Subject: Solar walking robot kit for next year's range

Hello,

We sell science kits to museum shops and schools. We'd like a solar powered walking robot that a ten-year-old builds at the kitchen table. The same pieces should also make a tank and a scorpion, so that there is a reason to take it apart. The walker matters most.

It runs on sunlight alone, with nothing to charge or replace. We already import a panel and motor, wired together, and want to use that set. The panel is 30 x 25 x 2.5 mm and gives 1 V and 75 mA in full sun. The motor is 6 mm across and 14 mm long, with a 0.8 mm shaft. It turns at 12,000 rpm on 1.2 V and gives at most 0.07 mN m.

On a smooth table in full sun it should take between half a step and two steps a second, with its arms swinging. Arms, head and panel must stay where a child puts them. Standing, it should be no more than 130 mm tall and 100 mm wide, and weigh under 100 g.

The builder has a small cross-head screwdriver and no liquid glue. Whatever comes off to make another model should need a pull of no more than 50 N. The kit has to pass EN 71 as a toy for ages eight and up.

We expect 200,000 kits a year, and need a factory cost of about 3 euros, panel and motor included. The maker is a plastics moulder. His tool room builds moulds that open in one straight line, without side-moving cores. His people pack kits rather than assemble them; one short pressing job per kit is all they can add.

Could you let us have a design?

Kind regards,
Product manager, science kits

---

**What one small panel can lift**

The power is fixed, so I start there. On 1 V the motor runs free at about 10,000 rpm. I allow 87 g for the robot, or 0.85 N. A walker lifts its own weight at every step. If a crank does that with a throw of 2.5 mm, it needs 0.85 x 2.5 = 2.1 mN m. With the rocking of the trunk I take 2.5, and about 4 with friction in the pins, an estimate still to be tested. Doubling the throw would ask 4.3 mN m for the weight alone, so 2.5 mm stays. It lifts each foot by 5 mm.

One turn of the crank gives two steps, so the pace asks for 15 to 60 rpm. A crown gear and two spur pairs give 69 to 1. That is 145 rpm, and 0.07 x 69 = 4.8 mN m before any loss: too fast and too weak. A worm reaches the ratio in less room, but a plastic single-start worm passes only about a third of the torque, which at 270 to 1 leaves some 6 mN m against the 4 needed. I choose a crown gear and three spur pairs: 36/8 x (43/11)³ = 269 to 1. Free speed is 37 rpm. If the four meshes pass half the torque, the crank gets 0.07 x 269 / 2 = 9.4 mN m.

At module 0.4 the spur centres are 10.8 mm apart. The train folds back and forth between two 2 mm shafts. One compound gear spins loose on the output shaft, while the other and the crown gear spin on the second shaft. The gears are moulded acetal, for low friction, with pin gates where nothing runs.

Ball bearings for two shafts would take perhaps a fifth of the 3 euros. The loads are a few newtons at most and the speeds low, so the shafts lie directly in moulded bosses.

**Standing on one foot**

A leg hinged at the hip would swing but not lift. I hang each leg on a crank pin and let a fork below it slide on a fixed post, 16.5 mm under the crank's axis. The leg then rises, swings about 9 degrees each way and comes down once a turn. The two crank pins stand half a turn apart, so one motor keeps both legs in step.

While one foot is up, the weight has to fall inside the other. A plain sole ends 15 mm short of the robot's middle, and the robot would tip over. Shifting the weight sideways needs another mechanism and more torque. Instead each sole carries two bars that reach 7 mm past the middle. They are 2.4 mm wide and 1.6 mm high, so that the other foot's bars can pass above them. When both feet are level, the swing has put them about 10 mm apart fore and aft.

Those bars make play in the legs critical. The link's bore is only 0.15 mm larger than its 3 mm crank pin, its slot 0.15 mm wider than the post, and its faces have 0.1 mm at each side. The standing leg should then lean by less than 1.5 degrees. I estimate that the soles still pass 0.6 mm apart.

**Layers from the middle outward**

The 100 mm width governs the stack at each side. The wheel's rim lies 12.5 to 15.7 mm from the middle, the plate of the leg's link 16.1 to 18.4, and the plate of the rocker that swings the arm 18.5 to 21.3. The shoulder shell runs from 21.6 to 35.2. A pin on top of the link works in the rocker's fork, so the arms swing without gears of their own. The shell sits tight on the rocker's hub, and a child can raise the arm while the drive holds the rocker.

The wheel is 26 mm across and stands 0.8 mm proud of the belly. The tank lies on its front and rolls on the two wheels and a roller in the upper body.

The panel could be fixed to the back, but then it couldn't be aimed, and the scorpion would have no tail. I put it on the chest, on a chain of links 23, 7 and 15 mm long. At each joint sprung jaws grip a 3 mm bar. Each joint has 0.1 mm of play a side, so that four of them don't let the chest swing into the shoulders. The two leads run inside the links, under bridges. Ribs clamp them against the panel's back and near the motor, and a loop of slack lies at each end.

**Pieces for a moulder and a child**

The structural pieces are injection moulded ABS in two colours, so nothing needs paint. Polystyrene costs less, but the toe's arms bend by a few per cent as they snap over the ankle, and it would crack there. Polypropylene would bend, but pressed pegs lose their grip in it.

Each mould opens in a straight line. Long bodies are therefore split into halves, and cross pins lie where the two halves of the mould meet. The jaws for the skirt's hinge have barbs, so a blade of the core reaches through the shin to form their seat. Wheels, leg links, soles, heel jaws, upper arms, forearms, elbow cheeks and caps each serve both sides, so one mould makes both copies.

A peg tight all round would vary too much from shot to shot. My sockets are 0.05 mm larger than the peg, with three small crush ribs that bear for only 0.8 mm. I estimate 17 N a peg. Legs and soles each hang on two.

The output shaft is headed from steel wire, since turning 200,000 a year would cost more. A flange stops the output gear on a knurled seat, and that is the one joint pressed at the factory. The hexagonal ends take the wheels by hand.

I buy the second shaft (a 2 x 18 mm dowel pin), two 2 x 6 mm tapping screws for the body, two with washer heads for the shoulders, and the panel and motor. Two foam tape pads hold the panel.

**Building it**

The head, the chest and the tail links are built first. Shafts, gears, motor and roller go into the left body half, then the right half closes over them with two screws. The chest snaps on. At each side follow wheel, link, guide ring, rocker, shoulder shell and its screw, then the leg, toe, heel jaw and arm. The gears are slow to reach again: the right rocker covers the upper body screw, so that arm and the leg have to come off first. The guide rings are meant to stay on, so the links can't easily be changed.

**Check against the brief**

- Height: met, 117 mm to the top of the head.
- Width: met, 86 mm over the elbow caps.
- Mass: not shown. The 87 g is my allowance; the pieces' volumes must be summed, and the lifting torque worked out again if they come to more.
- Pace: met on paper. Free speed gives 1.2 steps a second. If speed falls in a straight line to stall, 4 mN m leaves 21 rpm, or 0.7 steps.
- Walking on a table: to be tested. The 0.6 mm between passing soles is the weakest point, and wear of ABS on ABS will eat into it. If it closes, the leg links must change to acetal. It counts only the play, so the bending of the bars has to be worked out too.
- Sun only, with your panel and motor: met. There is no switch; shade stops it.
- Arms swing: met by layout, about 14 degrees each way.
- Poses hold: to be tested. I estimate 14 mN m for a new tail joint against 9 from the chest at full stretch, and the grip will fade with use. Should it drop below 9, the jaws must be made tighter on the bar. The arm and head joints still need the same sum.
- Tank and scorpion: not shown. Only the walker is assembled in the model, so both must be laid out from its pieces and then tested. The tank's 0.6 mm under the belly suits smooth floors only.
- Screwdriver, no liquid glue: met by layout. Whether a child can push the guide rings home is to be tested; otherwise their ribs, now 0.2 mm tight, must be eased.
- Pull under 50 N: about 34 N for a leg or a sole, to be tested.
- EN 71: to be tested. The gears are shut inside the body.
- One pressing job: met only if the builder can push the pinion on the motor's shaft by hand, at 0.025 mm tight; to be tested. Failing that, your motor supplier would have to fit it, which is still to be asked.
- 3 euros: not costed. I need the moulder's prices, and yours for the panel and motor, before release. Plain bosses, straight moulds, shared pieces and the headed shaft serve it.

One trap remains. A hexagon lets a wheel go on in six positions, and only one is right, so the instructions must show the crank pins opposite each other.

design.py (build123d, millimetres) builds the pieces and their assembly, and ends with product, the parts list, where each made piece names the folder of its shop programs. Its other words: bodies: what moves as one, the first standing still; joins: how the copies of a body hold; joints: a tree, each at 0 in the pose drawn; stops: copies that meet at the end of a range; loops: pins that close a linkage; couples: gears, screws, belts and cables; cables: drawn only; order: each copy with the way it comes from, and how far; show: about six seconds of the product at work; yearly: how many are made in a year; spec: the ratings, loads, sizes and flows of such a product; drives: what moves each axis; balances: it walks, flies, swims or balances. Part 1 of 2:

FILE: design.py
"""3-in-1 solar robot kit, built as the biped. It faces -y; its left side is +x.

Outlines are lists of corners (a, b) or (a, b, radius), square to the axis that they are drawn along:
(y, z) along x, (x, z) along y and (x, y) along z. Handed pieces are drawn as the left one.
"""
from functools import cache
from math import acos, atan2, cos, degrees, hypot, pi, radians, sin, tan

from build123d import *


# Mouldings
DRAFT, SEAT_DRAFT = 1, 0.55
WALL = 1.2
PLAY = 0.25  # on the diameter of a running fit
GAP = 0.3  # between faces that pass each other
WALK_PLAY, SIDE_PLAY = 0.15, 0.1  # the pins and faces that lead a leg run closer, so that it leans under 1.5 degrees when it stands
SLIP, GRIP = 0.05, 0.09  # a pressed peg is SLIP smaller than its socket, and GRIP larger than the circle of its crush ribs
BITE, LAND = 0.8, 0.3  # each rib bears only so long and so wide: a thumb seats or frees a peg with about 17 N
RIB, RIB_ANGLES = 0.6, (80, 200, 320)  # a round friction rib, and where ribs stand in a hole
SNUG, RING_GRIP = 0.03, 0.2  # a guide ring stays on for good: its whole bore is tight, and its ribs more so
STEEL_GRIP = 0.025  # a steel shaft is this much larger than its hub
DRAG = 0.15  # what is set by hand is this much tight, on ribs or between sprung jaws
CATCH, SLIT = 0.2, (5.4, 1.8)  # a clip's jaw: how far it springs, and the round-ended slit behind its seat
LEAD = 0.3  # lead-in chamfer
PEG, SOCKET = 2, 4.2  # locating pegs and their bosses
PEG_LENGTH = 2.5

# Axes of the walk
CRANK_Z, THROW = 52.5, 2.5
GUIDE_Z = 36
SHOULDER_Z = 83
ROCKER_PIN_Z = 13  # above the crank pin

# Drive: 8/36 x (11/43)^3, 269 to 1
MODULE, PRESSURE_ANGLE, BACKLASH = 0.4, 20, 0.08  # full-depth teeth: contact ratio 1.47, and 1.15 with all play taken up
MOTOR_TEETH, CROWN_TEETH, PINION_TEETH, WHEEL_TEETH = 8, 36, 11, 43
SHIFT = 0.35  # profile shift of the pinions, taken off their wheels
IDLER_Y = MODULE * (PINION_TEETH + WHEEL_TEETH) / 2
CROWN_R = MODULE * CROWN_TEETH / 2
STAGE = WHEEL_TEETH / PINION_TEETH
RATIO = CROWN_TEETH / MOTOR_TEETH * STAGE**3
SHAFT, BORE, IDLER_SEAT = 2, 2.08, 2.03
HEX, HEX_X = 1.7, 10.7  # across the flats of the output shaft's ends, and where they begin
GEAR_SEAT, FLANGE = 2.2, (3.2, 0.6)  # the output gear's knurled seat, and the flange that it stops on
THRUST = (3.2, 0.2)  # the collar behind each loose gear, which bears inside its neighbour's teeth
GATE_R, DIMPLE = 4.8, (2.2, 0.3)  # a gear's gate lies in a dimple, where nothing runs against it
OUTPUT_LENGTH, IDLER_LENGTH = 28.6, 18
GEAR_FACE, PINION_FACE = 1.2, 3.5
CROWN_BACK, CROWN_END = -3.3, 2.55  # x of the crown gear's faces
FIRST_X, SECOND_X, OUTPUT_X = 0.2, 2.8, 5.1  # x of the spur wheels' right faces
OUTPUT_HUB = 2.5
END_PLAY, SEAT = 0.05, 2.5  # at each thrust collar, and twice that at the left bosses: 0.2 a shaft
FLANGE_X = FIRST_X + GEAR_FACE + PINION_FACE + END_PLAY
MOTOR_D, MOTOR_LENGTH, MOTOR_SHAFT, MOTOR_STUB = 6, 14, 0.8, 5.5  # coreless motor 0614
MOTOR_Z = 63.5  # its front face
MOTOR_PINION_Z, MOTOR_PINION_FACE = 58, 3.6
MOTOR_RPM, MOTOR_VOLTS, MOTOR_TORQUE = 12000, 1.2, 0.00007  # N m, on the panel's current
PANEL_VOLTS, PANEL_AMPS = 1, 0.075

# Body halves (A1, A2)
HULL_X, BELLY_X, NECK_X, THORAX_X = 10.2, 10.5, 6, 15.7
HULL = [(-7.5, 58.5, 3.5), (-7.5, 43.5, 5), (3, 29.5, 8), (8, 25, 3.5), (13, 25, 3.5), (22.5, 37, 12), (22.5, 60.5, 4), (18, 66, 2), (18, 76, 3.5), (4, 76, 3.5), (4, 58.5, 1)]
BELLY = [(-15, 63), (-15, 53.5), (-5, 38.5), (6, 38.5), (6, 63)]
BARREL_AT, BARREL_R, BARREL_TOP, WAIST_Z = (-0.5, 6.8), 19, 60.5, 55.5  # the wheels stand proud of the belly: the tank rolls on them and the chest roller
GEAR_HUMP_D, GEAR_HUMP_X = 21.6, 8.8
NECK = [(-7.3, 57), (-7.3, 73), (9, 73), (9, 57)]
CROTCH = [(-11.8, 46.5, 1), (-10.5, 41, 6), (-3, 31, 6), (6, 26.5, 1), (8, 34, 1), (-6, 48, 1)]
CROTCH_SIDE = [(-9, 46, 1), (-7.5, 41.5, 5), (-1, 33, 5), (5.5, 29.5, 1), (7, 34, 1), (-6, 47, 1)]
THORAX = [(-8, 68.5, 2), (-13, 72.5, 3), (-13, 80, 3), (-2, 89, 4), (20, 89, 2), (22, 80, 3), (17, 72, 3), (9, 66.5, 6)]
THORAX_SIDE = [(-4, 69.5, 2), (-9, 74, 3), (-10.5, 80.5, 3), (-1.5, 88, 4), (19, 88, 2), (20.5, 80.5, 3), (15.5, 73.5, 3), (8, 68, 6)]
ROLLER_AT, ROLLER_D, ROLLER_WIDTH, ROLLER_AXLE = (-9.7, 74.8), 9.6, 5.6, 3.4
BODY_SCREWS = [(13, 37), (-0.5, 74.5)]
BODY_PEGS = [(6.5, 83.2), (10.5, 30)]
SCREW_D, SCREW_LENGTH, PILOT, SCREW_SEAT = 2, 6, 1.6, 1.4
CRADLE_Z, CRADLE_GRIP = (66, 75), 0.09
LEAD_NOTCH = (20.5, 85.6)  # where the leads enter the body
SLACK_AT, SLACK_R = (2, 83.2), 3.4  # their loop inside it
WIRE, WIRE_GRIP_AT = 0.7, (5.2, 79.6)  # ribs of both halves pinch the leads there
POST_D = 4.3
GUIDE_POST, GUIDE_PIN, RING_PIN = 6.2, 3.8, 2.6  # the fork slides on the middle step, and the ring stops on its end
REAR_PEG_AT, REAR_PEG_X = (15.5, 46), 27
BACK_PEG_Z, BACK_PEG, BACK_PEG_Y = 42, 3.6, 26
TAIL_LUG = [(17.5, 87), (19.5, 95.5, 3), (26.5, 95.5, 3), (26.5, 89, 3), (20.5, 82.5)]
TAIL_WAY = [(15, 89.1), (20.1, 89.1, 2), (22.35, 79), (32, 79), (32, 99), (15, 99)]  # between the lugs

# Wheels (A9), fork links (B19), guide rings (B3), rockers (A6, A7)
WHEEL_D, WHEEL_X, WHEEL_RIBS = 26, (12.5, 15.7), 28
WHEEL_HUB_X, CRANK_PIN, CRANK_PIN_X = 10.9, 3, 21.1
LINK_X = (16.1, 18.4)
LINK = [(-4, 18.5, 3.8), (-6, 2, 20), (-6, -18, 8), (-4, -22.5, 1.5), (4, -22.5, 1.5), (6, -18, 8), (6, 2, 20), (4, 18.5, 3.8)]
LINK_SLOT_Z, LINK_RECESS_X = -12, 17.3
RING_D, RING_WIDTH = 6, 2.2
RING_X = LINK_RECESS_X + SIDE_PLAY
HIP_PEGS, HIP_PEG = (-4, 4), 3.8
HIP_X = 22.6  # the thigh's hub meets the link's shelf here
ROCKER_X = (LINK_X[1] + SIDE_PLAY, 21.3)
ROCKER = [(-7.5, 7.3, 7), (-7.3, -5, 12), (-4.2, -22.5, 1), (4.2, -22.5, 1), (7, -5, 3), (9.5, -1, 1), (13.5, -3, 1), (16.3, 0.8, 1), (16, 6.3, 1.5), (7, 5.8, 2), (4.5, 7.3, 5)]
ROCKER_SLOT_Z = -11.5
ROCKER_HUB, HUB_SEAT = 6.4, 2.9  # the shoulder shell is set by hand on this hub

# Shoulder shells (B11, B12) and upper arms (A8), drawn hanging straight
ARM_TILT = 12
SHELL_X, DOME_X = (21.6, 24), 35.2
DOME_AT, DOME_R = (7.2, 5.6), 11.1
GUARD = [(-2.5, 7.7, 0.8), (-17, 0, 1), (-24, -2.3, 0.6), (-23.6, -4.3, 0.6), (-17, -3.8, 1), (-6.5, -2.8, 0.8), (-4, -7, 4), (4, -7, 5), (7, -1, 1), (3, 6, 1)]
SCREW_WELL = [(-12, 3.95), (3.95, 3.95, 3.3), (3.95, -2.8, 1.5), (2.2, -3.9), (0.8, -8), (-12, -8)]
WASHER_X, WASHER_D = 26, 7
ARM_WIDTH, ARM_X = 4, (29.6, 33.4)
ARM_PIN_Z, ARM_PIN = 7, 3
SHELL_PIN_AT = (-1.8, 9.8)
ELBOW_Z, ELBOW_PIN = -12, 3
UPPER_ARM = [(29.6, 11.8, 0.4), (33.6, 11.8, 0.6), (35.2, 9.8, 2), (35.1, -3, 10), (33.4, -6.6, 2), (33.4, -14.8, 0.5), (29.6, -14.8, 0.5)]

# Forearms (B10, B5), hands (B21, B22), caps (A18), drawn from the elbow along -y
FOREARM_PITCH = 19
ELBOW_R, FOREARM_SEAM, FOREARM_X, WRIST_X = 5.5, 29.4, 36.2, 31.5
FOREARM_PEGS, HAND_PEGS = (-7.4, -11.2), (-16.8, -21.6)
CAP_AT, CAP_D, CAP_LENGTH, CAP_PEG, CAP_Y = (39.7, -5.8), 7, 9, 3.4, -1.8

# Tail links (B15 to B18) and knuckle (A17), folded under the chest
TAIL_ROOT = (23, 92.3)
LONG_LINK, KNUCKLE, SHORT_LINK = 23, 7, 15
KNUCKLE_TILT, SHORT_TILT = 20, 28
TAIL_HALF, TAIL_PLATE, TAIL_R, TAIL_BAR = 4.2, 3.3, 3, 3
TAIL_PEG, TAIL_PEG_AT = 1.8, (7.5, -1)  # from the nearer bar
TAIL_CHEEK = TAIL_HALF + SIDE_PLAY  # four such joints keep the chest between the swinging shoulder guards

# Chest frame (A3), trims (B1, B2) and panel, drawn level, from the front lip
CHEST_TILT, CHEST_HALF, ARMS_HALF = 24, 21, 13
CHEST_BAR = (15.2, -9.3)
LIP_Z = -2.2
TRIM_LINE = [(-3, LIP_Z), (3.5, LIP_Z), (10, -7), (13.5, -5), (23, -4.4), (26.5, LIP_Z), (40, -5.5), (52, -6.8)]
CHEST_KEEL = [(50.5, -8.5), (47, -10.5), (42, -10.3), (38.5, -7.8), (27, -4.8), (24.5, -6.6), (19.5, -12.8), (10, -13), (7, -11.8), (-3, -2.8)]
TRIM_TOP = [(52, -1.6), (48, -0.4), (41, 0.6), (28, 1.7), (17, 1.4), (1, 0.2), (-3, 0.2)]
TRIM_PEGS = [(18.6, 18), (17.3, 40.5), (18.6, 48)]
PANEL = (30, 25, 2.5)
PANEL_Y, RAIL_X, RAIL_Z = 14.5, 10.5, -4.6
PAD, PAD_Y = (4, 16, 1), 13.5
PANEL_Z = RAIL_Z + PAD[2]
SOLDER_AT, CLAMP_Y, LOOP_Y = (6.2, 18), 13, 7  # each lead runs from its solder pad over a clamping rib into a loop of slack
HEAD_AT, HEAD_PIN, HEAD_DRAG = (44.8, 0.4), 3, 0.09
HEAD_ARCH_Z = HEAD_AT[1] - (PLAY + HEAD_DRAG) / 2  # a trim's arch presses on the top of the pin, and is clear of its sides

# Head (A16, B14) and barrel (A4, A5), drawn upright, from the pivot
HEAD_TILT = 10
HEAD_SEAM = [(7.5, -7.8, 2), (10.4, -3, 3), (10.6, 5, 8), (9, 12.3, 2.2)]
HEAD_BACK, EAR_X, HEAD_PIN_X = 10, 12.4, 16
HEAD_ROOT_X = EAR_X - 1.5  # each pin runs on into its ear, fully round, in a notch of the face
HEAD_PEGS = [(-6.7, 9.4), (6.7, 9.4)]
SLEEVE, BARREL, BARREL_Z = (8.4, 9), (5.4, 6), 0.8
BARREL_Y = -8.6  # the inner end of both, pushed in
SLEEVE_LENGTH, BARREL_LENGTH, COLLAR = 19, 20.5, 1.2

# Legs, drawn standing on the floor
SEAM_X, SHIN_IN_X, SHIN_OUT_X = 27.4, 22.4, 36.8
THIGH_HALF = 1.2
SHIN = [(-12.5, 13, 1), (-16.8, 40, 2), (-12.5, 44.3, 3), (-5, 44.8, 6), (8.5, 39.5, 2), (11, 6, 1.5), (-3.8, 6, 0.6), (-4.5, 12.5, 1)]
SHIN_BEVEL = [(-10.5, 13.5, 1), (-14.5, 38.8, 2), (-11.3, 42.3, 3), (-5, 42.8, 6), (7.5, 38, 2), (9.3, 7.5, 1.5), (-1.7, 7.5, 1.5), (-3.3, 13, 1)]
SHIN_FACE = [(-7, 17, 1), (-10.7, 37, 2), (-8.7, 39.5, 2.5), (-4.5, 39.8, 6), (6.2, 36, 1.5), (7, 10.5, 1.5), (0, 10.5, 1.5), (-2, 16, 1)]
KNEE = [(-13.8, 13.2, 0.5), (-16, 23, 10), (-19.7, 42.8, 1.5), (-18, 45.4, 1.5), (-14, 45.4, 1.5), (-12, 41, 1), (-9.5, 13.2, 0.5)]
KNEE_HALF = 4.7
SHIN_FRONT = [(-13.8, 14), (-15.85, 23), (-17, 29.5), (-14.6, 36), (-9, 36), (-9, 14)]  # below the knee, the ridge runs flush into the shells
ANKLE = [(-14.3, 5.3, 3.8), (-1, 6.6, 1), (-1, 13.6, 1), (-14.3, 13.6, 3.8)]
ANKLE_X = (24.5, 34.5)
TOE_AT = (-7.6, 9)
TOE_PIN, TOE_CATCH, TOE_ARMS = 2.6, 0.55, (23.95, 34.8)  # its pins stand in from the arms, whose inner faces lie at these x
TOE_COLLAR = (3.8, 5.6, 0.7)  # across its face, across its foot, and high: the toe's pins ride up this cone
ANKLE_RING_AT = (-3.3, 16.6)
CALF = [(8, 34.5), (14, 33.5, 2), (18, 27, 3), (20, 11, 2), (16, 6.5, 2), (9.5, 6.5)]
CALF_HALF, HEEL_AT, HEEL_BAR = 2.3, (16.6, 14.5), 3
VENT_PITCH, VENT_SLANT, GROOVE = 6.3, 32, 0.3
THIGH_PEGS, SHIN_PEG_AT, SHIN_PEG_X = [(-8.5, 37.5), (-2, 38)], (1.5, 14.7), 23.9
THIGH = [(-7.5, 54.4, 0.6), (-7.6, 47.6, 2), (-11.5, 43.5, 2), (-12, 34, 2.5), (3, 34.5, 2.5), (3.5, 42.5, 3), (7.6, 47, 2), (7.5, 54.4, 0.6)]
SKIRT_X = (20.1, 22.3)
SKIRT_LEAN, SKIRT_SLANT, SKIRT_HINGE = 12.5, 20, (sum(SKIRT_X) / 2, 4.2, 9.5)
SKIRT = [(-11.9, -0.4, 1.5), (-12.6, 33.8, 3), (-2, 33.5, 5), (18.6, 20, 3), (19, -0.4, 1.5)]  # along its hinge, and up from it
SKIRT_BAR, JAW_SPAN, JAW, JAW_CATCH = 2, (0.6, 4.2), 1, 0.15
JAW_SEAT, JAW_THROAT = (SKIRT_BAR - DRAG) / 2, SKIRT_BAR / 2 - JAW_CATCH
JAW_TIP_X, JAW_ROOT_X = 19.7, 26.2  # the upper jaws spring from the floor of a well in the shin
JAW_WELL = (JAW_SPAN[1] + 1.1, JAW_SEAT + JAW + 1.1)
SKIRT_FRAME = Pos(0, *SKIRT_HINGE[1:]) * Rot(SKIRT_LEAN, 0, 0)  # y runs along the skirt's hinge
TOE_X, TOE_HALF, TOE_TIP, TOE_TOP = 28.6, 7.8, -27, 11.2
SOLE_Y, SOLE_TOP = 1.5, 6
SOLE_PEG, SOLE_PEG_X, SOLE_PEGS = 2.6, 29, (SOLE_Y - 3.5, SOLE_Y + 3.5)
BAR_Y, BAR_WIDTH, BAR_HEIGHT, BAR_TIP = 17, 2.4, 1.6, -7
BAR_RIB_X = (9.5, 13, 18)  # foot and crest of its rib; with the legs' play taken up, the soles pass 0.6 apart

CUT, KEEP = Mode.SUBTRACT, Mode.INTERSECT


# Sketches and features

def spot(axis, level, a, b):
    """The point (a, b) of a sketch that lies square to axis, at level."""
    return Vector(*{"x": (level, a, b), "y": (a, level, b), "z": (a, b, level)}[axis])


def sketch(axis, level, corners, inset=0):
    """An outline with rounded corners, drawn in by inset."""
    points = [Vector(*c[:2]) for c in corners]
    after = points[1:] + points[:1]
    hand = 1 if sum(p.cross(q).Z for p, q in zip(points, after)) > 0 else -1
    ways = [(q - p).normalized() for p, q in zip(points, after)]
    bends = []
    for corner, point, come, go in zip(corners, points, ways[-1:] + ways, ways):
        turn = atan2(come.cross(go).Z, come.dot(go))
        point += Vector(0, 0, hand).cross(come + go) * (inset / (1 + cos(turn)))
        if len(corner) == 2:
            bends.append([point])
            continue
        r = max(corner[2] - (inset if turn * hand > 0 else -inset), 0.2)
        leg, sag = r * tan(abs(turn) / 2), r / cos(turn / 2) - r
        bends.append([point - come * leg, point + (go - come).normalized() * sag, point + go * leg])
    bends = [[spot(axis, level, p.X, p.Y) for p in bend] for bend in bends]
    edges = []
    for bend, following in zip(bends, bends[1:] + bends[:1]):
        edges += [Edge.make_three_point_arc(*bend)] if len(bend) == 3 else []
        edges.append(Edge.make_line(bend[-1], following[0]))
    return Face(Wire(edges))


def oblong(at, width, height, r=0, slant=0):
    """A rectangle about a point, turned by slant."""
    ends = [Vector(i * width / 2, j * height / 2).rotate(Axis.Z, slant) for i, j in ((-1, -1), (1, -1), (1, 1), (-1, 1))]
    return [(at[0] + p.X, at[1] + p.Y, *([r] if r else [])) for p in ends]


def slot(at, length, width, slant=0):
    return oblong(at, length, width, 0.46 * width, slant)


def hexagon(flats):
    return [turned((flats / 2 / cos(pi / 6), 0), 60 * k) for k in range(6)]


def both(half, about=0):
    """A whole outline from its half, mirrored in the first coordinate."""
    return [(about + c[0], *c[1:]) for c in half] + [(about - c[0], *c[1:]) for c in reversed(half)]


def turned(at, angle):
    """A point (y, z) turned about x."""
    return tuple(Vector(*at).rotate(Axis.Z, angle))[:2]


def blend(axis, sections, mode=Mode.ADD):
    """A loft through sections (level, outline) or (level, outline, inset)."""
    loft([sketch(axis, *section) for section in sections], ruled=True, mode=mode)


def pad(axis, corners, start, end, edge=0, inset=0, draft=DRAFT, mode=Mode.ADD):
    """An extrusion that narrows by its draft from start to end, where its edge may be rounded."""
    far = inset + abs(end - start) * tan(radians(draft))
    with BuildPart(mode=Mode.PRIVATE) as feature:
        blend(axis, [(start, corners, inset), (end, corners, far)])
        if edge:
            fillet(feature.faces().sort_by(Axis((0, 0, 0), spot(axis, end - start, 0, 0)))[-1].edges(), edge)
    add(feature.part, mode=mode)


def pocket(axis, corners, start, end, edge=0, inset=0, draft=DRAFT):
    pad(axis, corners, start, end, edge, inset, draft, CUT)


def through(axis, corners, mode=KEEP, reach=60):
    """An outline taken straight through the piece."""
    extrude(sketch(axis, 0, corners), reach, both=True, mode=mode)


def spun(axis, at, corners, mode=Mode.ADD):
    """A revolve of corners (radius, level) about a line along axis, at one place or at each of a list."""
    along, outward = spot(axis, 1, 0, 0), spot(axis, 0, 0, -1)
    with BuildPart(mode=Mode.PRIVATE) as feature:
        revolve(Plane((0, 0, 0), outward, outward.cross(along)) * sketch("z", 0, corners), Axis((0, 0, 0), along))
    add([Pos(spot(axis, 0, *place)) * feature.part for place in (at if isinstance(at, list) else [at])], mode=mode)


def boss(axis, at, d, start, end, edge=0, mode=Mode.ADD):
    """A round boss with draft."""
    tip = (d / 2 - abs(end - start) * tan(radians(DRAFT)), end, *([edge] if edge else []))
    spun(axis, at, [(0, start), (d / 2, start), tip, (0, end)], mode)


def peg(axis, at, d, start, end, draft=0):
    """A pin with a lead-in at its end; only long ones have draft."""
    back = end - (LEAD if end > start else -LEAD)
    r = d / 2 - abs(back - start) * tan(radians(draft))
    spun(axis, at, [(0, start), (d / 2, start), (r, back), (r - LEAD, end), (0, end)])


def bore(axis, at, d, mouth, end):
    """A straight hole with a lead-in at its mouth."""
    lead = 0.7 * LEAD
    spun(axis, at, [(0, mouth), (d / 2 + lead, mouth), (d / 2, mouth + (lead if end > mouth else -lead)), (d / 2, end), (0, end)], CUT)


def rib(axis, at, start, end):
    """A round friction rib with a lead-in at its start."""
    spun(axis, at, [(0, start), (RIB / 2, start + (0.6 if end > start else -0.6)), (RIB / 2, end), (0, end)])


def socket(axis, at, d, mouth, tip, end=None, draft=0):
    """A hole that guides a peg of diameter d, with three crush ribs that grip it just short of its tip. The hole ends there too, or at end."""
    r, way, slope = (d + SLIP) / 2, 1 if tip > mouth else -1, tan(radians(draft))
    end, start = tip if end is None else end, tip - way * (LEAD + BITE)
    ramp, crest = start - way * 0.5, (d - GRIP) / 2 - abs(start - mouth) * slope
    with BuildPart(mode=Mode.PRIVATE) as ribs:
        for angle in RIB_ANGLES:
            pad(axis, oblong(turned((r, 0), angle), 1, LAND, slant=angle), ramp, end + way, draft=0)
        spun(axis, (0, 0), [(0, ramp), (r + 0.05, ramp), (crest, start), (crest, end + way), (0, end + way)], CUT)
    with BuildPart(mode=Mode.PRIVATE) as hole:
        spun(axis, (0, 0), [(0, mouth), (r + 0.2, mouth), (r, mouth + way * 0.2), (r - abs(end - mouth) * slope, end), (0, end)])
        add(ribs.part, mode=CUT)
    add([Pos(spot(axis, 0, *place)) * hole.part for place in (at if isinstance(at, list) else [at])], mode=CUT)


def pilot(axis, at, mouth, depth):
    """A cored hole for a tapping screw, with draft; depth has the sign of its way."""
    way = depth / abs(depth)
    spun(axis, at, [(0, mouth), (PILOT / 2 + LEAD, mouth), (PILOT / 2 + 0.04, mouth + way * LEAD), (PILOT / 2 - 0.04, mouth + depth), (0, mouth + depth)], CUT)


def block(plan, side, rise, fall, edge):
    """A faceted lump with rounded edges: a plan, cut by a side view whose top and bottom close in toward +x by rise and fall degrees."""
    low, high = min(c[0] for c in plan), max(c[0] for c in plan)
    middle = sum(z for _, z in side) / len(side)
    at = lambda x: [(y, z - (x - low) * tan(radians(rise if z > middle else -fall))) for y, z in side]
    with BuildPart(mode=Mode.PRIVATE) as lump:
        blend("x", [(x, at(x)) for x in (low - 1, high + 1)])
        through("z", plan)
        if edge:
            fillet(lump.edges(), edge)
    add(lump.part)


def mirrored(piece):
    with BuildPart() as other:
        add(piece)
        mirror(about=Plane.YZ, mode=Mode.REPLACE)
    return other.part


# Drive

def teeth(axis, level, count, shift, thinned=0):
    """The outline of an involute spur gear, with a tooth on the sketch's first axis."""
    pitch = MODULE * count / 2
    base = pitch * cos(radians(PRESSURE_ANGLE))
    root, tip = pitch - (1.25 - shift) * MODULE, pitch + (1 + shift) * MODULE
    involute = lambda r: tan(acos(base / r)) - acos(base / r)
    thick = MODULE * (pi / 2 + 2 * shift * tan(radians(PRESSURE_ANGLE))) - thinned
    half = lambda r: thick / (2 * pitch) + involute(pitch) - involute(max(r, base))
    at = lambda k, r, side: spot(axis, level, r * cos(2 * pi * k / count + side * half(r)), r * sin(2 * pi * k / count + side * half(r)))
    radii, edges = (root, pitch + shift * MODULE, tip), []
    for k in range(count):
        edges.append(Edge.make_three_point_arc(*(at(k, r, -1) for r in radii)))
        edges.append(Edge.make_line(at(k, tip, -1), at(k, tip, 1)))
        edges.append(Edge.make_three_point_arc(*(at(k, r, 1) for r in reversed(radii))))
        edges.append(Edge.make_line(at(k, root, 1), at(k + 1, root, -1)))
    return Face(Wire(edges))


def gear_back(level, collar=True):
    """The dimple for a gear's gate, and the thrust collar of a loose one."""
    if collar:
        boss("x", (0, 0), THRUST[0], level, level - THRUST[1])
    spun("x", (GATE_R, 0), [(0, level), (DIMPLE[0] / 2, level), (DIMPLE[0] / 2 - DIMPLE[1], level + DIMPLE[1]), (0, level + DIMPLE[1])], CUT)


def make_motor_pinion():
    with BuildPart() as part:
        extrude(teeth("z", 0, MOTOR_TEETH, 0.05, BACKLASH / 2), MOTOR_PINION_FACE, dir=(0, 0, 1))
        bore("z", (0, 0), MOTOR_SHAFT - STEEL_GRIP, MOTOR_PINION_FACE, 0)
    return part.part


def make_crown_gear():
    mesh_x = -MODULE * MOTOR_TEETH / 2
    root_x, tip_x = mesh_x - 1.5 * MODULE, mesh_x + 0.85 * MODULE
    with BuildPart(mode=Mode.PRIVATE) as tooth:
        blend("x", [(root_x, [(CROWN_R - 0.4, -0.33), (CROWN_R + 0.7, -0.42), (CROWN_R + 0.7, 0.42), (CROWN_R - 0.4, 0.33)]),
                    (tip_x, [(CROWN_R - 0.3, -0.1), (CROWN_R + 0.65, -0.09), (CROWN_R + 0.65, 0.09), (CROWN_R - 0.3, 0.1)])])
    with BuildPart() as part:
        boss("x", (0, 0), 2 * CROWN_R + 1.6, CROWN_BACK, root_x)
        add([tooth.part.rotate(Axis.X, 360 * (k + 0.5) / CROWN_TEETH) for k in range(CROWN_TEETH)])
        extrude(teeth("x", root_x, PINION_TEETH, SHIFT), CROWN_END - root_x, dir=(1, 0, 0))
        gear_back(CROWN_BACK)
        bore("x", (0, 0), BORE, CROWN_END, CROWN_BACK - THRUST[1])
    return part.part


def make_compound_gear():
    with BuildPart() as part:
        extrude(teeth("x", 0, WHEEL_TEETH, -SHIFT, BACKLASH), GEAR_FACE, dir=(1, 0, 0))
        extrude(teeth("x", GEAR_FACE, PINION_TEETH, SHIFT), PINION_FACE, dir=(1, 0, 0))
        gear_back(0)
        bore("x", (0, 0), BORE, GEAR_FACE + PINION_FACE, -THRUST[1])
    return part.part


def make_output_gear():
    """The maker presses it on its shaft, down to the flange."""
    stop = FLANGE_X + FLANGE[1] - OUTPUT_X
    with BuildPart() as part:
        extrude(teeth("x", 0, WHEEL_TEETH, -SHIFT, BACKLASH), GEAR_FACE + 0.4, dir=(1, 0, 0))
        boss("x", (0, 0), 5, GEAR_FACE, OUTPUT_HUB)
        gear_back(0, collar=False)
        boss("x", (0, 0), FLANGE[0] + PLAY, 0, stop, mode=CUT)
        bore("x", (0, 0), GEAR_SEAT - STEEL_GRIP, stop, OUTPUT_HUB)
    return part.part


def shaft_profile():
    """The output shaft before its ends are made hexagonal, as corners (radius, level)."""
    r, half, face, end = SHAFT / 2, OUTPUT_LENGTH / 2, FLANGE_X + FLANGE[1], OUTPUT_X + OUTPUT_HUB
    return [(0, -half), (r - LEAD, -half), (r, LEAD - half), (r, FLANGE_X), (FLANGE[0] / 2, FLANGE_X), (FLANGE[0] / 2, face), (GEAR_SEAT / 2, face),
            (GEAR_SEAT / 2, end - LEAD), (r, end), (r, half - LEAD), (r - LEAD, half), (0, half)]


def make_output_shaft():
    """Its hexagonal ends clock the two cranks. The gear's seat is knurled; drawn plain"""
    with BuildPart(mode=Mode.PRIVATE) as flats:
        extrude(sketch("z", HEX_X, hexagon(2 * HEX)) - sketch("z", HEX_X, hexagon(HEX)), OUTPUT_LENGTH / 2, dir=(0, 0, 1))
        mirror(about=Plane.XY)
    with BuildPart() as part:
        spun("z", (0, 0), shaft_profile())
        add(flats.part, mode=CUT)
    return part.part


def make_idler_shaft():
    with BuildPart() as part:
        Cylinder(SHAFT / 2, IDLER_LENGTH, align=(Align.CENTER, Align.CENTER, Align.MIN))
        chamfer(part.edges().filter_by(GeomType.CIRCLE), 0.2)
    return part.part


def make_motor():
    """The can, its end cap and two solder tags; the shaft points to -z."""
    with BuildPart() as part:
        spun("z", (0, 0), [(0, 0), (MOTOR_D / 2, 0, 0.4), (MOTOR_D / 2, MOTOR_LENGTH - 1), (MOTOR_D / 2 - 0.2, MOTOR_LENGTH - 1), (MOTOR_D / 2 - 0.2, MOTOR_LENGTH), (0, MOTOR_LENGTH)])
        with Locations(*[(x, 0, MOTOR_LENGTH + 0.4) for x in (-0.9, 0.9)]):
            Box(0.8, 0.8, 0.8)
        Cylinder(MOTOR_SHAFT / 2 + 0.03, MOTOR_LENGTH - 2, align=(Align.CENTER, Align.CENTER, Align.MIN), mode=CUT)
    return part.part


def make_motor_rotor():
    with BuildPart() as part:
        peg("z", (0, 0), MOTOR_SHAFT, MOTOR_LENGTH - 2.05, -MOTOR_STUB)
    return part.part


def screw(head):
    """A tapping screw under its head, with a cross recess."""
    top = head[-1][1]
    with BuildPart() as part:
        spun("z", (0, 0), [(0, -SCREW_LENGTH), (0.2, -SCREW_LENGTH), (SCREW_D / 2, 1.6 - SCREW_LENGTH), (SCREW_D / 2, 0), *head])
        for slant in (0, 90):
            blend("z", [(top - 1.1, oblong((0, 0), 1, 0.45, slant=slant)), (top + 0.1, oblong((0, 0), 2.5, 0.55, slant=slant))], CUT)
    return part.part


def make_body_screw():
    return screw([(1.9, 0), (1.9, 0.96), (1.3, 1.66), (0, 1.66)])


def make_shoulder_screw():
    return screw([(WASHER_D / 2, 0), (WASHER_D / 2, 0.6, 0.2), (2.1, 0.6), (2.1, 2.3, 1.1), (0, 2.3)])


# Body

@cache
def body_form(wall):
    """The outside of a body half or, with a wall, the room in it."""
    seam = -1 if wall else 0
    r, top = BARREL_R - wall, BARREL_TOP - wall
    waist = [] if wall else [(r, WAIST_Z - 0.3), (r - 0.3, WAIST_Z), (r, WAIST_Z + 0.3)]
    with BuildPart(mode=Mode.PRIVATE) as belly:
        spun("z", BARREL_AT, [(0, 37), (r, 37), *waist, (r, top - 0.4, 2.4 - wall), (0, top + 1.5)])
        pad("x", BELLY, seam, BELLY_X - wall, inset=wall, mode=KEEP)
    with BuildPart() as form:
        pad("x", HULL, seam, HULL_X - wall, 3 - wall, wall)
        add(belly.part)
        boss("x", (0, CRANK_Z), GEAR_HUMP_D - 2 * wall, seam, GEAR_HUMP_X - wall)
        pad("x", NECK, seam, NECK_X - wall, 2 - wall, wall)
        blend("x", [(seam, CROTCH, wall), (3 - wall / 2, CROTCH, wall + 0.2), (5.5 - wall, CROTCH_SIDE, wall * 0.6)])
        blend("x", [(seam, THORAX, wall), (9 - wall / 4, THORAX, wall + 0.2), (THORAX_X - wall, THORAX_SIDE, wall * 0.75)])
    return form.part


def post_d(x):
    """The shoulder post's diameter, with its draft."""
    return POST_D - 2 * (x - ROCKER_X[0]) * tan(radians(DRAFT))


@cache
def body_half():
    """What both halves have: shell, motor cradle, posts and lugs."""
    motor_top, cradle_r = MOTOR_Z + MOTOR_LENGTH, (MOTOR_D - CRADLE_GRIP) / 2
    with BuildPart(mode=Mode.PRIVATE) as inside:
        for z in CRADLE_Z:
            pad("x", oblong((IDLER_Y, z), 10, 1.3), THORAX_X, 0.2, draft=0.6)
        pad("x", oblong((IDLER_Y, MOTOR_Z - 0.65), 5, 1.3), THORAX_X, 1.2, draft=0.6)
        pad("x", oblong((IDLER_Y, motor_top + 0.65), 4, 1.3), THORAX_X, 1.8, draft=0.6)
        pad("x", oblong((WIRE_GRIP_AT[0], WIRE_GRIP_AT[1] + 0.5), 1.3, 3.4), THORAX_X, WIRE / 2 - 0.05, draft=0.6)
        boss("x", ROLLER_AT, 5.2, THORAX_X, ROLLER_WIDTH / 2 + GAP)
        add(body_form(WALL / 2), mode=KEEP)
        spun("z", (0, IDLER_Y), [(0, MOTOR_Z - 0.05), (cradle_r, MOTOR_Z - 0.05), (cradle_r, motor_top + 0.15), (0, motor_top + 0.15)], CUT)
    with BuildPart(mode=Mode.PRIVATE) as lug:
        pad("x", TAIL_LUG, 0, TAIL_CHEEK + 2.4, 0.5)
        pocket("x", TAIL_WAY, 0, TAIL_CHEEK)
    with BuildPart(mode=Mode.PRIVATE) as back_peg:
        boss("y", (0, BACK_PEG_Z), BACK_PEG, BACK_PEG_Y - 5, BACK_PEG_Y, 0.4)
        split(bisect_by=Plane.YZ)
    with BuildPart() as part:
        add(body_form(0))
        add(back_peg.part)
        add(lug.part)
        boss("x", (0, GUIDE_Z), GUIDE_POST, 0, LINK_X[0] - SIDE_PLAY)
        boss("x", REAR_PEG_AT, 5.5, HULL_X - 2, 19.5, 0.6)
        boss("x", (0, SHOULDER_Z), 8, THORAX_X - 1, ROCKER_X[0] - SIDE_PLAY)
        add(body_form(WALL), mode=CUT)
        pocket("x", oblong(ROLLER_AT, ROLLER_D + 1, ROLLER_D + 1, ROLLER_D / 2), 0, ROLLER_WIDTH / 2 + GAP)
        add(inside.part)
        peg("x", ROLLER_AT, ROLLER_AXLE, ROLLER_WIDTH / 2 + 1, 0.1)
        peg("x", TAIL_ROOT, TAIL_BAR, TAIL_CHEEK + 1, TAIL_HALF - TAIL_PLATE)
        spun("x", (0, GUIDE_Z), [(0, LINK_X[0] - 1), (GUIDE_PIN / 2, LINK_X[0] - 1), (GUIDE_PIN / 2, RING_X), (0, RING_X)])
        peg("x", (0, GUIDE_Z), RING_PIN, RING_X - 1, RING_X + RING_WIDTH)
        boss("x", (0, GUIDE_Z), GUIDE_POST - 2 * WALL, 0, LINK_X[0] - 2, mode=CUT)
        boss("x", REAR_PEG_AT, 3.8, 19, REAR_PEG_X, 0.3)
        boss("x", REAR_PEG_AT, 3, HULL_X - 3, 18, mode=CUT)
        pilot("x", REAR_PEG_AT, REAR_PEG_X, -4)
        boss("x", (0, SHOULDER_Z), post_d(ROCKER_X[0] - 0.5), ROCKER_X[0] - 0.5, WASHER_X, LEAD)
        boss("x", (0, SHOULDER_Z), 5, THORAX_X - 3, ROCKER_X[0] - 1.5, mode=CUT)
        pilot("x", (0, SHOULDER_Z), WASHER_X, -SCREW_LENGTH - 0.8)
        pocket("x", oblong(LEAD_NOTCH, 5, 3), 0, 1.8)
    return part.part


def bearings(output_x, idler_x):
    """The bosses of both gear shafts, which end at these distances from the seam. Long ones are relieved up to their seat."""
    for y, d, start, wall, end in ((0, BORE, output_x, BELLY_X, BELLY_X + 1), (IDLER_Y, IDLER_SEAT, idler_x, HULL_X, IDLER_LENGTH / 2 + 0.1)):
        boss("x", (y, CRANK_Z), 4.8, wall - 0.5, start)
        bore("x", (y, CRANK_Z), d, start, end)
        if start < wall - 2 * SEAT:
            boss("x", (y, CRANK_Z), d + 0.35, start, min(wall, end) - SEAT, mode=CUT)


def side_wall(at):
    """How far from the seam a boss at (y, z) meets the side wall."""
    return (THORAX_X if at[1] > MOTOR_Z else HULL_X) - WALL / 2


def make_left_body():
    with BuildPart() as part:
        add(body_half())
        bearings(OUTPUT_X + OUTPUT_HUB + 2 * END_PLAY, SECOND_X + GEAR_FACE + PINION_FACE + 2 * END_PLAY)
        for at in BODY_SCREWS:
            boss("x", at, 4.8, side_wall(at), 0)
        pilot("x", BODY_SCREWS, 0, SCREW_LENGTH)
        for at in BODY_PEGS:
            boss("x", at, SOCKET + 0.3, side_wall(at), 0)
        socket("x", BODY_PEGS, PEG, 0, PEG_LENGTH, PEG_LENGTH + 1)
    return part.part


def make_right_body():
    with BuildPart() as part:
        add(body_half())
        bearings(END_PLAY + THRUST[1] - FIRST_X, END_PLAY + THRUST[1] - CROWN_BACK)
        for at in BODY_SCREWS:
            boss("x", at, 7, side_wall(at), 0)
            boss("x", at, 4.8, side_wall(at) + 1, SCREW_SEAT, mode=CUT)
        bore("x", BODY_SCREWS, SCREW_D + 0.3, 0, SCREW_SEAT)
        for at in BODY_PEGS:
            boss("x", at, SOCKET - 0.4, side_wall(at), 0)
        peg("x", BODY_PEGS, PEG, 1, -PEG_LENGTH)
        mirror(about=Plane.YZ, mode=Mode.REPLACE)
    return part.part


def make_chest_roller():
    """Turns freely between the body halves; the biped doesn't use it."""
    r, half = ROLLER_D / 2, ROLLER_WIDTH / 2
    with BuildPart() as part:
        spun("x", (0, 0), [(0, -half), (r - 0.1, -half, 0.6), (r, 0), (r - 0.1, half, 0.6), (0, half)])
        bore("x", (0, 0), ROLLER_AXLE + PLAY, half, -half)
    return part.part


# Wheels and links

def make_wheel():
    """A spoked wheel with a ribbed rim, drawn with its crank pin down. Its hexagonal socket narrows until it grips, and stops on the shaft's end."""
    r, (inner, outer) = WHEEL_D / 2, WHEEL_X
    polar = lambda radius, angle, corner: (radius * cos(radians(angle)), radius * sin(radians(angle)), corner)
    with BuildPart(mode=Mode.PRIVATE) as rib:
        blend("x", [(inner, oblong((r - 0.5, 0), 1, 2)), (outer - 0.4, oblong((r - 0.55, 0), 0.9, 1.8))])
    with BuildPart() as part:
        boss("x", (0, 0), WHEEL_D - 0.6, inner, outer, 0.3)
        add([rib.part.rotate(Axis.X, 360 * k / WHEEL_RIBS) for k in range(WHEEL_RIBS)])
        boss("x", (0, 0), WHEEL_D - 4, inner, outer - 1.4, mode=CUT)
        for angle in (30, 70, 110, 150):
            pocket("x", [polar(3.3, angle, 0.4), polar(10.3, angle - 14, 0.5), polar(10.3, angle + 14, 0.5)], outer - 2, outer + 0.1)
        for angle in (222, 318):
            pocket("x", [polar(7, angle - 36, 0.5), polar(10.2, angle - 36, 0.5), polar(11.6, angle, 8), polar(10.2, angle + 36, 0.5), polar(7, angle + 36, 0.5), polar(8.4, angle, 6)], outer - 2, outer + 0.1)
        boss("x", (0, 0), 5, outer - 1, WHEEL_HUB_X)
        boss("x", (0, -THROW), 5, outer - 1, LINK_X[0] - 0.15)
        peg("x", (0, -THROW), CRANK_PIN, outer, CRANK_PIN_X)
        blend("x", [(WHEEL_HUB_X, hexagon(HEX + 2 * LEAD)), (WHEEL_HUB_X + LEAD, hexagon(HEX + SLIP)), (OUTPUT_LENGTH / 2, hexagon(HEX - STEEL_GRIP))], CUT)
    return part.part


def make_fork_link():
    """Rides on the crank pin; its fork slides on the guide post, its shelf carries the leg, its pin swings the rocker."""
    inner, outer = LINK_X
    with BuildPart() as part:
        pad("x", LINK, inner, outer, 0.4)
        pocket("x", slot((0, LINK_SLOT_Z - 7.8), 20, GUIDE_PIN + WALK_PLAY, 90), inner - 0.1, outer + 0.1, draft=0)
        pocket("x", slot((0, LINK_SLOT_Z - 6.5), 20, RING_D + 0.6, 90), outer + 0.1, LINK_RECESS_X)
        pad("x", oblong((0, 0), 11.4, 5.8, 2), outer - 0.5, HIP_X)
        for y in HIP_PEGS:
            boss("x", (y, 0), HIP_PEG + 1, inner, HIP_X)
            peg("x", (y, 0), HIP_PEG, HIP_X, SEAM_X + THIGH_HALF + 1.2, SEAT_DRAFT)
            boss("x", (y, 0), 1.8, inner, HIP_X - 2, mode=CUT)
        bore("x", (0, 0), CRANK_PIN + WALK_PLAY, inner, CRANK_PIN_X + GAP)
        peg("x", (0, ROCKER_PIN_Z), CRANK_PIN, outer - 0.5, ROCKER_X[1])
        boss("x", (0, ROCKER_PIN_Z), 1.6, inner, outer - 1, mode=CUT)
    return part.part


def make_guide_ring():
    """Pressed home against the step of its pin, it leaves the fork free."""
    with BuildPart() as part:
        boss("x", (0, 0), RING_D, 0, RING_WIDTH, 0.4)
        bore("x", (0, 0), RING_PIN - SNUG, 0, RING_WIDTH)
        rib("x", [turned(((RING_PIN - RING_GRIP + RIB) / 2, 0), angle) for angle in RIB_ANGLES], LEAD, RING_WIDTH)
    return part.part


@cache
def make_left_rocker():
    """Swings on the shoulder post, led by the link's pin in its fork; its hub carries the arm."""
    inner, outer = ROCKER_X
    base = SHELL_X[0]
    with BuildPart() as part:
        pad("x", ROCKER, inner, outer, 0.4)
        pocket("x", slot((0, ROCKER_SLOT_Z - 8), 20, CRANK_PIN + PLAY, 90), inner - 0.1, outer + 0.1, draft=0)
        boss("x", (0, 0), ROCKER_HUB + 2.4, inner + 1, base)
        peg("x", (0, 0), ROCKER_HUB, outer, base + HUB_SEAT)
        boss("x", (0, 0), POST_D + WALK_PLAY, inner, base + HUB_SEAT, mode=CUT)
    return part.part


def make_right_rocker():
    return mirrored(make_left_rocker())


# Arms

@cache
def make_left_shoulder():
    """A hollow dome with a slot for the upper arm and a pointed guard. The floor of its well runs on the post, under the whole width of the screw's washer."""
    base, rim = SHELL_X
    floor = (base + HUB_SEAT + 0.1, WASHER_X - SIDE_PLAY)
    y, r = DOME_AT[0], DOME_R
    crown = lambda wall, start: [(0, start), (r - wall, start), (r - wall - 0.2, rim + 5, 8), (r - wall - 2, DOME_X - wall - 0.9, 2.2 - wall), (0, DOME_X - wall)]
    with BuildPart(mode=Mode.PRIVATE) as room:
        spun("x", DOME_AT, crown(WALL, base - 1))
        pocket("x", [(-13, 5.1), (5.2, 5.1, 4.2), (5.2, -9), (-13, -9)], DOME_X, base - 2)
        pocket("x", oblong((y, 0), ARM_WIDTH + 2 * WALL + 0.6, 31), DOME_X, ARM_X[0] - WALL)
        boss("x", (y, ARM_PIN_Z), 5.6, ARM_X[0], rim, mode=CUT)
        boss("x", SHELL_PIN_AT, 2.4, DOME_X, rim, mode=CUT)
    with BuildPart() as part:
        spun("x", DOME_AT, crown(0, rim))
        pad("x", GUARD, base, rim + 0.3, 0.5)
        blend("x", [(rim - 1, [(-15, 0.7), (-23.3, -2.4), (-23.1, -3.9), (-17, -3.5)]), (rim + 1.2, [(-16.8, -0.7), (-21.8, -2.5), (-21.7, -3.3), (-18, -3)])])
        boss("x", (0, 0), ROCKER_HUB + 2.6, base + 1, floor[1], 0.4)
        pocket("x", SCREW_WELL, DOME_X + 1, floor[1])
        add(room.part, mode=CUT)
        pocket("x", oblong((y, 0), ARM_WIDTH + 0.4, 28), DOME_X + 1, ARM_X[0])
        boss("x", SHELL_PIN_AT, 1.7, rim + 0.5, base)
        socket("x", (0, 0), ROCKER_HUB, base, base + HUB_SEAT, floor[0])
        boss("x", (0, 0), post_d(floor[0]) + WALK_PLAY, *floor, mode=CUT)
        socket("x", (y, ARM_PIN_Z), ARM_PIN, ARM_X[0], rim + 1, rim - 1)
    return part.part

def make_right_shoulder():
    return mirrored(make_left_shoulder())


def make_upper_arm():
    with BuildPart() as part:
        for way in (-1, 1):
            pad("y", UPPER_ARM, 0, way * ARM_WIDTH / 2, 0.3)
        peg("x", (0, ARM_PIN_Z), ARM_PIN, ARM_X[0] + 1, SHELL_X[1] + 1)
        peg("x", (0, ELBOW_Z), ELBOW_PIN, ARM_X[0] + 1, FOREARM_SEAM - 2.2)
        peg("x", (0, ELBOW_Z), ELBOW_PIN, ARM_X[0] + 1, FOREARM_X - 1.3)
    return part.part


def make_forearm():
    """The outer cheek of the elbow, and the beam that carries the hand."""
    cheek = ARM_X[1] + 0.2
    with BuildPart() as part:
        block([(FOREARM_SEAM, -4.3), (cheek, -4.1), (cheek + 0.1, -1), (FOREARM_X - 0.5, -1.1), (FOREARM_X - 0.7, -5.5), (WRIST_X - 0.3, -14.6), (FOREARM_SEAM, -14.8)],
              [(-16, -3.6), (0, -4.7), (0, 4.7), (-16, 3.6)], 2, 2, 0)
        block([(24.3, -14.2), (WRIST_X, -13.9), (WRIST_X, -23.2), (29.3, -26.4), (24.3, -26.6)],
              [(-27, -2.6), (-22, -4.5), (-13, -4.4), (-13, 4.4), (-22, 4.5), (-27, 2.6)], 2, 2, 0.6)
        spun("x", (0, 0), [(0, cheek), (ELBOW_R, cheek), (ELBOW_R - 0.1, FOREARM_X, 0.4), (ELBOW_R - 1, FOREARM_X), (ELBOW_R - 1.4, FOREARM_X - 0.3), (0, FOREARM_X - 0.3)])
        pocket("x", slot((-3.2, 0), 2.2, 1), FOREARM_X + 0.1, FOREARM_X - 0.8)
        for y in HAND_PEGS:
            pocket("x", oblong((y, 0), 3.2, 2.2, 0.5), 24, 27.5)
        for way in (-1, 1):
            pocket("x", slot((-18.8, way * 2.7), 7, 1.3), 24, 28.8)
            pocket("x", oblong((-8.4, way * 2.1), 5.5, 1.3, 0.5), FOREARM_SEAM - 0.1, 31.8)
        socket("x", (0, 0), ELBOW_PIN, cheek, FOREARM_X - 1.3, FOREARM_X - 1.2)
        socket("x", [(y, 0) for y in HAND_PEGS], PEG, WRIST_X, WRIST_X - 3.5, 27)
        peg("x", [(y, 0) for y in FOREARM_PEGS], PEG, FOREARM_SEAM + 0.5, FOREARM_SEAM - 2.4)
    return part.part


def make_elbow_cheek():
    """Closes the elbow on the inner side."""
    with BuildPart() as part:
        boss("x", (0, 0), 2 * ELBOW_R, FOREARM_SEAM, FOREARM_SEAM - 3.4, 0.8)
        pad("x", [(-13.7, -3.75), (-2, -4.55), (-2, 4.55), (-13.7, 3.75)], FOREARM_SEAM, FOREARM_SEAM - 3.8, 0.6)
        pocket("x", slot((-3.2, 0), 2.2, 1), FOREARM_SEAM - 4, FOREARM_SEAM - 3)
        socket("x", (0, 0), ELBOW_PIN, FOREARM_SEAM, FOREARM_SEAM - 2.2, FOREARM_SEAM - 2.4)
        socket("x", [(y, 0) for y in FOREARM_PEGS], PEG, FOREARM_SEAM, FOREARM_SEAM - 2.4, FOREARM_SEAM - 2.7)
    return part.part


@cache
def make_left_hand():
    """The outer shell of the forearm, with a clenched fist."""
    with BuildPart(mode=Mode.PRIVATE) as claw:
        spun("y", (0, 0), [(0, -6.5), (1.1, -6.5), (1.7, -5.5), (1.7, 3, 6), (0.8, 7), (0, 7)])
    with BuildPart() as part:
        block([(WRIST_X, -24), (WRIST_X, -14), (FOREARM_X + 0.1, -5.2), (FOREARM_X + 0.3, CAP_Y - 0.1), (CAP_AT[0], CAP_Y), (41.8, CAP_Y - 0.1), (41.9, -6), (40.8, -14), (38.2, -23.7)],
              [(-25, -7.3), (1, -9.3), (1, -0.6), (-10.5, 2), (-25, 1.8)], 15, 4, 0.6)
        block([(WRIST_X + 0.3, -22.5), (37, -22.7), (35.8, -28.5), (29, -28.8), (29.8, -27.2), (WRIST_X + 0.2, -24.3)],
              [(-30, -6), (-21, -6), (-21, -1), (-30, -1)], 2, 2, 0)
        block([(28, -26.9), (36.6, -26.6), (35.4, -32.4), (30.5, -35), (27.8, -34.6)], [(-36, -6.5), (-26, -6.7), (-26, 0.4), (-36, 0.4)], 9, 4, 0.5)
        block([(22, -27.9), (29.5, -27.6), (29.5, -34), (21.6, -32.6)], [(-36, -5.7), (-26, -5.7), (-26, 0.7), (-36, 0.7)], 1, -2, 0.5)
        blend("z", [(-0.2, [(22.7, -28.7, 0.4), (27, -28.9, 0.4), (27, -32, 0.4), (22.5, -32, 0.4)]), (3.4, [(22.7, -30.2, 0.4), (24.1, -30.3, 0.4), (24.1, -31.8, 0.4), (22.5, -31.9, 0.4)])])
        add(Pos(36.2, -25.5, -3.7) * Rot(0, 0, -17) * claw.part)
        pocket("x", oblong((-30.3, -3.3), 2.8, 3, 0.6), 20, 32.5)
        pocket("x", oblong((-18.5, -4), 8.5, 4, 0.8), WRIST_X - 1, 37.2)
        pocket("x", oblong((-8.6, -4.9), 9, 4.4, 0.8), WRIST_X - 1, 39.4)
        peg("x", [(y, 0) for y in HAND_PEGS], PEG, WRIST_X + 1, WRIST_X - 3.5)
        peg("y", CAP_AT, CAP_PEG, CAP_Y - 1, CAP_Y + 5.5)
    return part.part


def make_right_hand():
    return mirrored(make_left_hand())


def make_elbow_cap():
    r = CAP_D / 2
    with BuildPart() as part:
        spun("y", (0, 0), [(0, 0), (r, 0), (r - 0.2, CAP_LENGTH, r - 0.4), (0, CAP_LENGTH)])
        socket("y", (0, 0), CAP_PEG, 0, 5.5, 6.8)
    return part.part


# Tail links, chest and head

def clip(at, bar, way, start, end):
    """Two sprung jaws: a seat along x that grips a bar, a slit behind it, and a flared mouth toward way (y) that the bar snaps through."""
    throat, (back, slit) = bar / 2 - CATCH, SLIT
    spun("x", at, [(0, start), ((bar - DRAG) / 2, start), ((bar - DRAG) / 2, end), (0, end)], CUT)
    half = [(-back, slit / 2, 0.47 * slit), (0, slit / 2), (0, throat), (0.4 * bar, throat), (2 * bar, throat + bar / 2)]
    pocket("x", [(at[0] + way * y, at[1] + z, *r) for y, z, *r in half] + [(at[0] + way * y, at[1] - z, *r) for y, z, *r in reversed(half)], start, end, draft=0)


def tail_link(length, side):
    """Half of a link that clips on a bar at each end. The leads lie between the halves, and slide under a bridge that keeps them in."""
    middle, (y, z) = -length / 2, TAIL_PEG_AT
    pegs = [(at, z) for at in sorted({-y, y - length})]
    with BuildPart() as part:
        pad("x", oblong((middle, 0), length + 2 * TAIL_R - 0.6, 2 * TAIL_R, 2.4), TAIL_HALF - TAIL_PLATE, TAIL_HALF, 0.3)
        for way in (-1, 1):
            pad("x", oblong((middle, way * (TAIL_R - 0.55)), length - 2 * SLIT[0], 1), TAIL_HALF - TAIL_PLATE + 0.5, 0)
        boss("x", pegs, 3.6, TAIL_HALF - TAIL_PLATE + 0.5, 0)
        if side > 0:
            socket("x", pegs, TAIL_PEG, 0, 2.1, 2.3)
        else:
            peg("x", pegs, TAIL_PEG, 0.5, -2.1)
        if length > SHORT_LINK:
            pocket("x", slot((middle, 0.2), length - 12.6, 2.6), TAIL_HALF + 0.1, TAIL_HALF - 0.8)
            pocket("x", slot((middle, 0.2), length - 18.8, 2), 0, TAIL_HALF + 0.1)
        clip((0, 0), TAIL_BAR, 1, 0, TAIL_HALF + 1)
        clip((-length, 0), TAIL_BAR, -1, 0, TAIL_HALF + 1)
        if side < 0:
            mirror(about=Plane.YZ, mode=Mode.REPLACE)
    return part.part


def make_left_long_link():
    return tail_link(LONG_LINK, 1)


def make_right_long_link():
    return tail_link(LONG_LINK, -1)


def make_left_short_link():
    return tail_link(SHORT_LINK, 1)


def make_right_short_link():
    return tail_link(SHORT_LINK, -1)


def bar(at, d, half, mode=Mode.ADD):
    """A round bar across the middle."""
    spun("x", at, [(0, -half), (d / 2, -half), (d / 2, half), (0, half)], mode)


def make_tail_knuckle():
    """A ladder of two cheeks and two bars."""
    with BuildPart() as part:
        for way in (-1, 1):
            for end in (-TAIL_R, TAIL_R):
                pad("z", oblong((way * (TAIL_CHEEK + 0.8), -KNUCKLE / 2), 1.6, KNUCKLE + 8), 0, end)
        through("x", oblong((-KNUCKLE / 2, 0), KNUCKLE + 5.2, 5.2, 2.4))
        for y in (0, -KNUCKLE):
            bar((y, 0), TAIL_BAR, TAIL_CHEEK + 0.8)
    return part.part


def make_chest_frame():
    """A tub for the panel, with two arms that carry the head. Two ribs press the leads against the panel's back."""
    half = CHEST_HALF
    pegs = lambda k: [(way * TRIM_PEGS[k][0], TRIM_PEGS[k][1]) for way in (-1, 1)]
    gap = both([(TAIL_CHEEK, 11), (TAIL_CHEEK, 26.6), (ARMS_HALF + 0.1, 26.6), (ARMS_HALF + 0.1, 55)])
    with BuildPart(mode=Mode.PRIVATE) as tub:
        pad("z", both([(half - 2, 0.6, 0.5), (half - 1.3, 9), (half - 1.3, 25.2, 0.5)]), LIP_Z + 0.1, -14)
        through("x", [(-1, 2), (-1, -2.8), (7.6, -10.7), (10.2, -11.8), (18.9, -11.6), (23.7, -5.6), (26, -3.9), (26, 2)])
        for way in (-1, 1):
            pocket("z", oblong((way * RAIL_X, 14), PAD[0] + 2.2, 30), -14, RAIL_Z)
            pocket("z", oblong((way * (TAIL_CHEEK + 0.4), 16), 2.2, 34), -14, RAIL_Z - 1.4)
            pocket("z", oblong((way * SOLDER_AT[0], CLAMP_Y), 3.6, 1.5), -14, PANEL_Z - WIRE + 0.1)
            pocket("z", oblong((way * half, TRIM_PEGS[0][1] + 2), 9.6, 9, 2), -14, 0)
    with BuildPart() as part:
        pad("z", both([(half - 0.8, -1.3, 1), (half, 9), (half, 50.5, 1)]), LIP_Z, -14)
        through("x", [TRIM_LINE[0], *TRIM_LINE[-3:], *CHEST_KEEL])
        blend("z", [(LIP_Z, both([(half - 0.8, -1.3, 1), (half - 0.45, 3.3), (half - 1.7, 3.3), (half - 1.9, 0.55)])),
                    (0.3, both([(half - 1.1, -0.4, 0.7), (half - 1, 0.9), (half - 1.8, 0.9), (half - 1.85, 0.5)]))])
        add(tub.part, mode=CUT)
        pocket("z", oblong((0, 25.5), PANEL[0] + 1, 5), 0, PANEL_Z - GAP)
        blend("z", [(-14, gap, -0.06), (CHEST_BAR[1], gap), (1, gap, -0.13)], CUT)
        bar(CHEST_BAR, TAIL_BAR, TAIL_CHEEK + 0.7)
        for way in (-1, 1):
            pocket("x", [(3.5, 1), *TRIM_LINE[1:6], (26.5, 1)], way * 15, way * (half + 1), draft=0)
            pocket("z", slot((way * RAIL_X, PAD_Y), PAD[1], PAD[0] - 0.4, 90), -14, RAIL_Z - WALL)
            pad("z", oblong((way * (ARMS_HALF + 1.8), HEAD_AT[0]), 2.8, HEAD_PIN - 0.1), -7, HEAD_AT[1] - 0.6, draft=0.6)
        for k, (_, y) in enumerate(TRIM_PEGS):
            socket("z", pegs(k), PEG, trim_level(y) + 0.3, trim_level(y) - PEG_LENGTH, trim_level(y) - 4.5)
        bar(HEAD_AT, HEAD_PIN - HEAD_DRAG, half, CUT)
    return part.part


def trim_level(y):
    """The height of the joint between frame and trim."""
    (y0, z0), (y1, z1) = next(pair for pair in zip(TRIM_LINE, TRIM_LINE[1:]) if y <= pair[1][0])
    return z0 + (z1 - z0) * (y - y0) / (y1 - y0)


@cache
def make_left_trim():
    """Frames the panel, holds the head's pin down in its saddle, and wraps the end of the frame's arm."""
    half, inner = CHEST_HALF + 0.1, ARMS_HALF - 0.1
    y, z = HEAD_AT
    with BuildPart(mode=Mode.PRIVATE) as room:
        pad("z", [(17.4, 5), (half - 1.6, 5), (half - 1.3, 9), (half - 1.3, 38), (inner + 1.3, 38), (inner + 1.3, 31.5), (17.4, 27)], -8, 1)
        through("x", [(52, -9)] + [(a, b - 2.2) for a, b in TRIM_TOP] + [(-3, -9)])
        boss("z", TRIM_PEGS[0], SOCKET, 2, -9, mode=CUT)
    with BuildPart() as part:
        pad("z", [(16, 1), (half - 1.9, 1), (half - 1.9, 3.5), (half - 0.4, 3.5), (half, 9), (half, 51.9, 1), (inner, 51.9, 1), (inner, 31), (16, 26.5)], -7.5, 3)
        through("x", TRIM_LINE + TRIM_TOP)
        blend("y", [(at, [(half + 1, top - 2.2), (half + 1, top + 2), (half - 4.5, top + 2)]) for at, top in TRIM_TOP[::-1]], CUT)
        pad("z", oblong(((half + inner) / 2, 51.2), half - inner - 0.4, 1.15, 0.45), -6, -9.2)
        pad("x", both([(3.4, z - 1.6), (3.3, z + 3.3, 3.1)], y), inner + 0.35, 18, 0.7)
        add(room.part, mode=CUT)
        pocket("z", oblong((inner + 1.3, y), 4.6, HEAD_PIN + PLAY + 0.45), -8, HEAD_ARCH_Z, draft=1.2)
        for at, width, length in (((18.7, y - 0.4), 1.8, 3.8), ((15.2, 48.4), 2, 1.6)):
            pocket("z", oblong(at, width, length, 0.5), -8, -2.9)
        bar((y, HEAD_ARCH_Z), HEAD_PIN + PLAY, HEAD_PIN_X + 0.25, CUT)
        for at in TRIM_PEGS:
            peg("z", at, PEG, trim_level(at[1]) + 0.6, trim_level(at[1]) - PEG_LENGTH)
    return part.part


def make_right_trim():
    return mirrored(make_left_trim())


def make_panel():
    """Cells under resin on a board, with two solder pads on the back. The collector lines lie under the resin; drawn as grooves"""
    with BuildPart() as part:
        pad("z", oblong((0, 0), *PANEL[:2], 1.5), 0, PANEL[2], 1.2, draft=0)
        with Locations((0, 0, PANEL[2])), GridLocations(1, 2, 1, 10):
            Box(PANEL[0] - 4, 0.4, 0.1, mode=CUT)
        with Locations(*[(way * SOLDER_AT[0], SOLDER_AT[1] - PANEL_Y, -0.2) for way in (-1, 1)]):
            Cylinder(1, 0.4)
    return part.part


def make_pad():
    with BuildPart() as part:
        Box(*PAD, align=(Align.CENTER, Align.CENTER, Align.MIN))
    return part.part
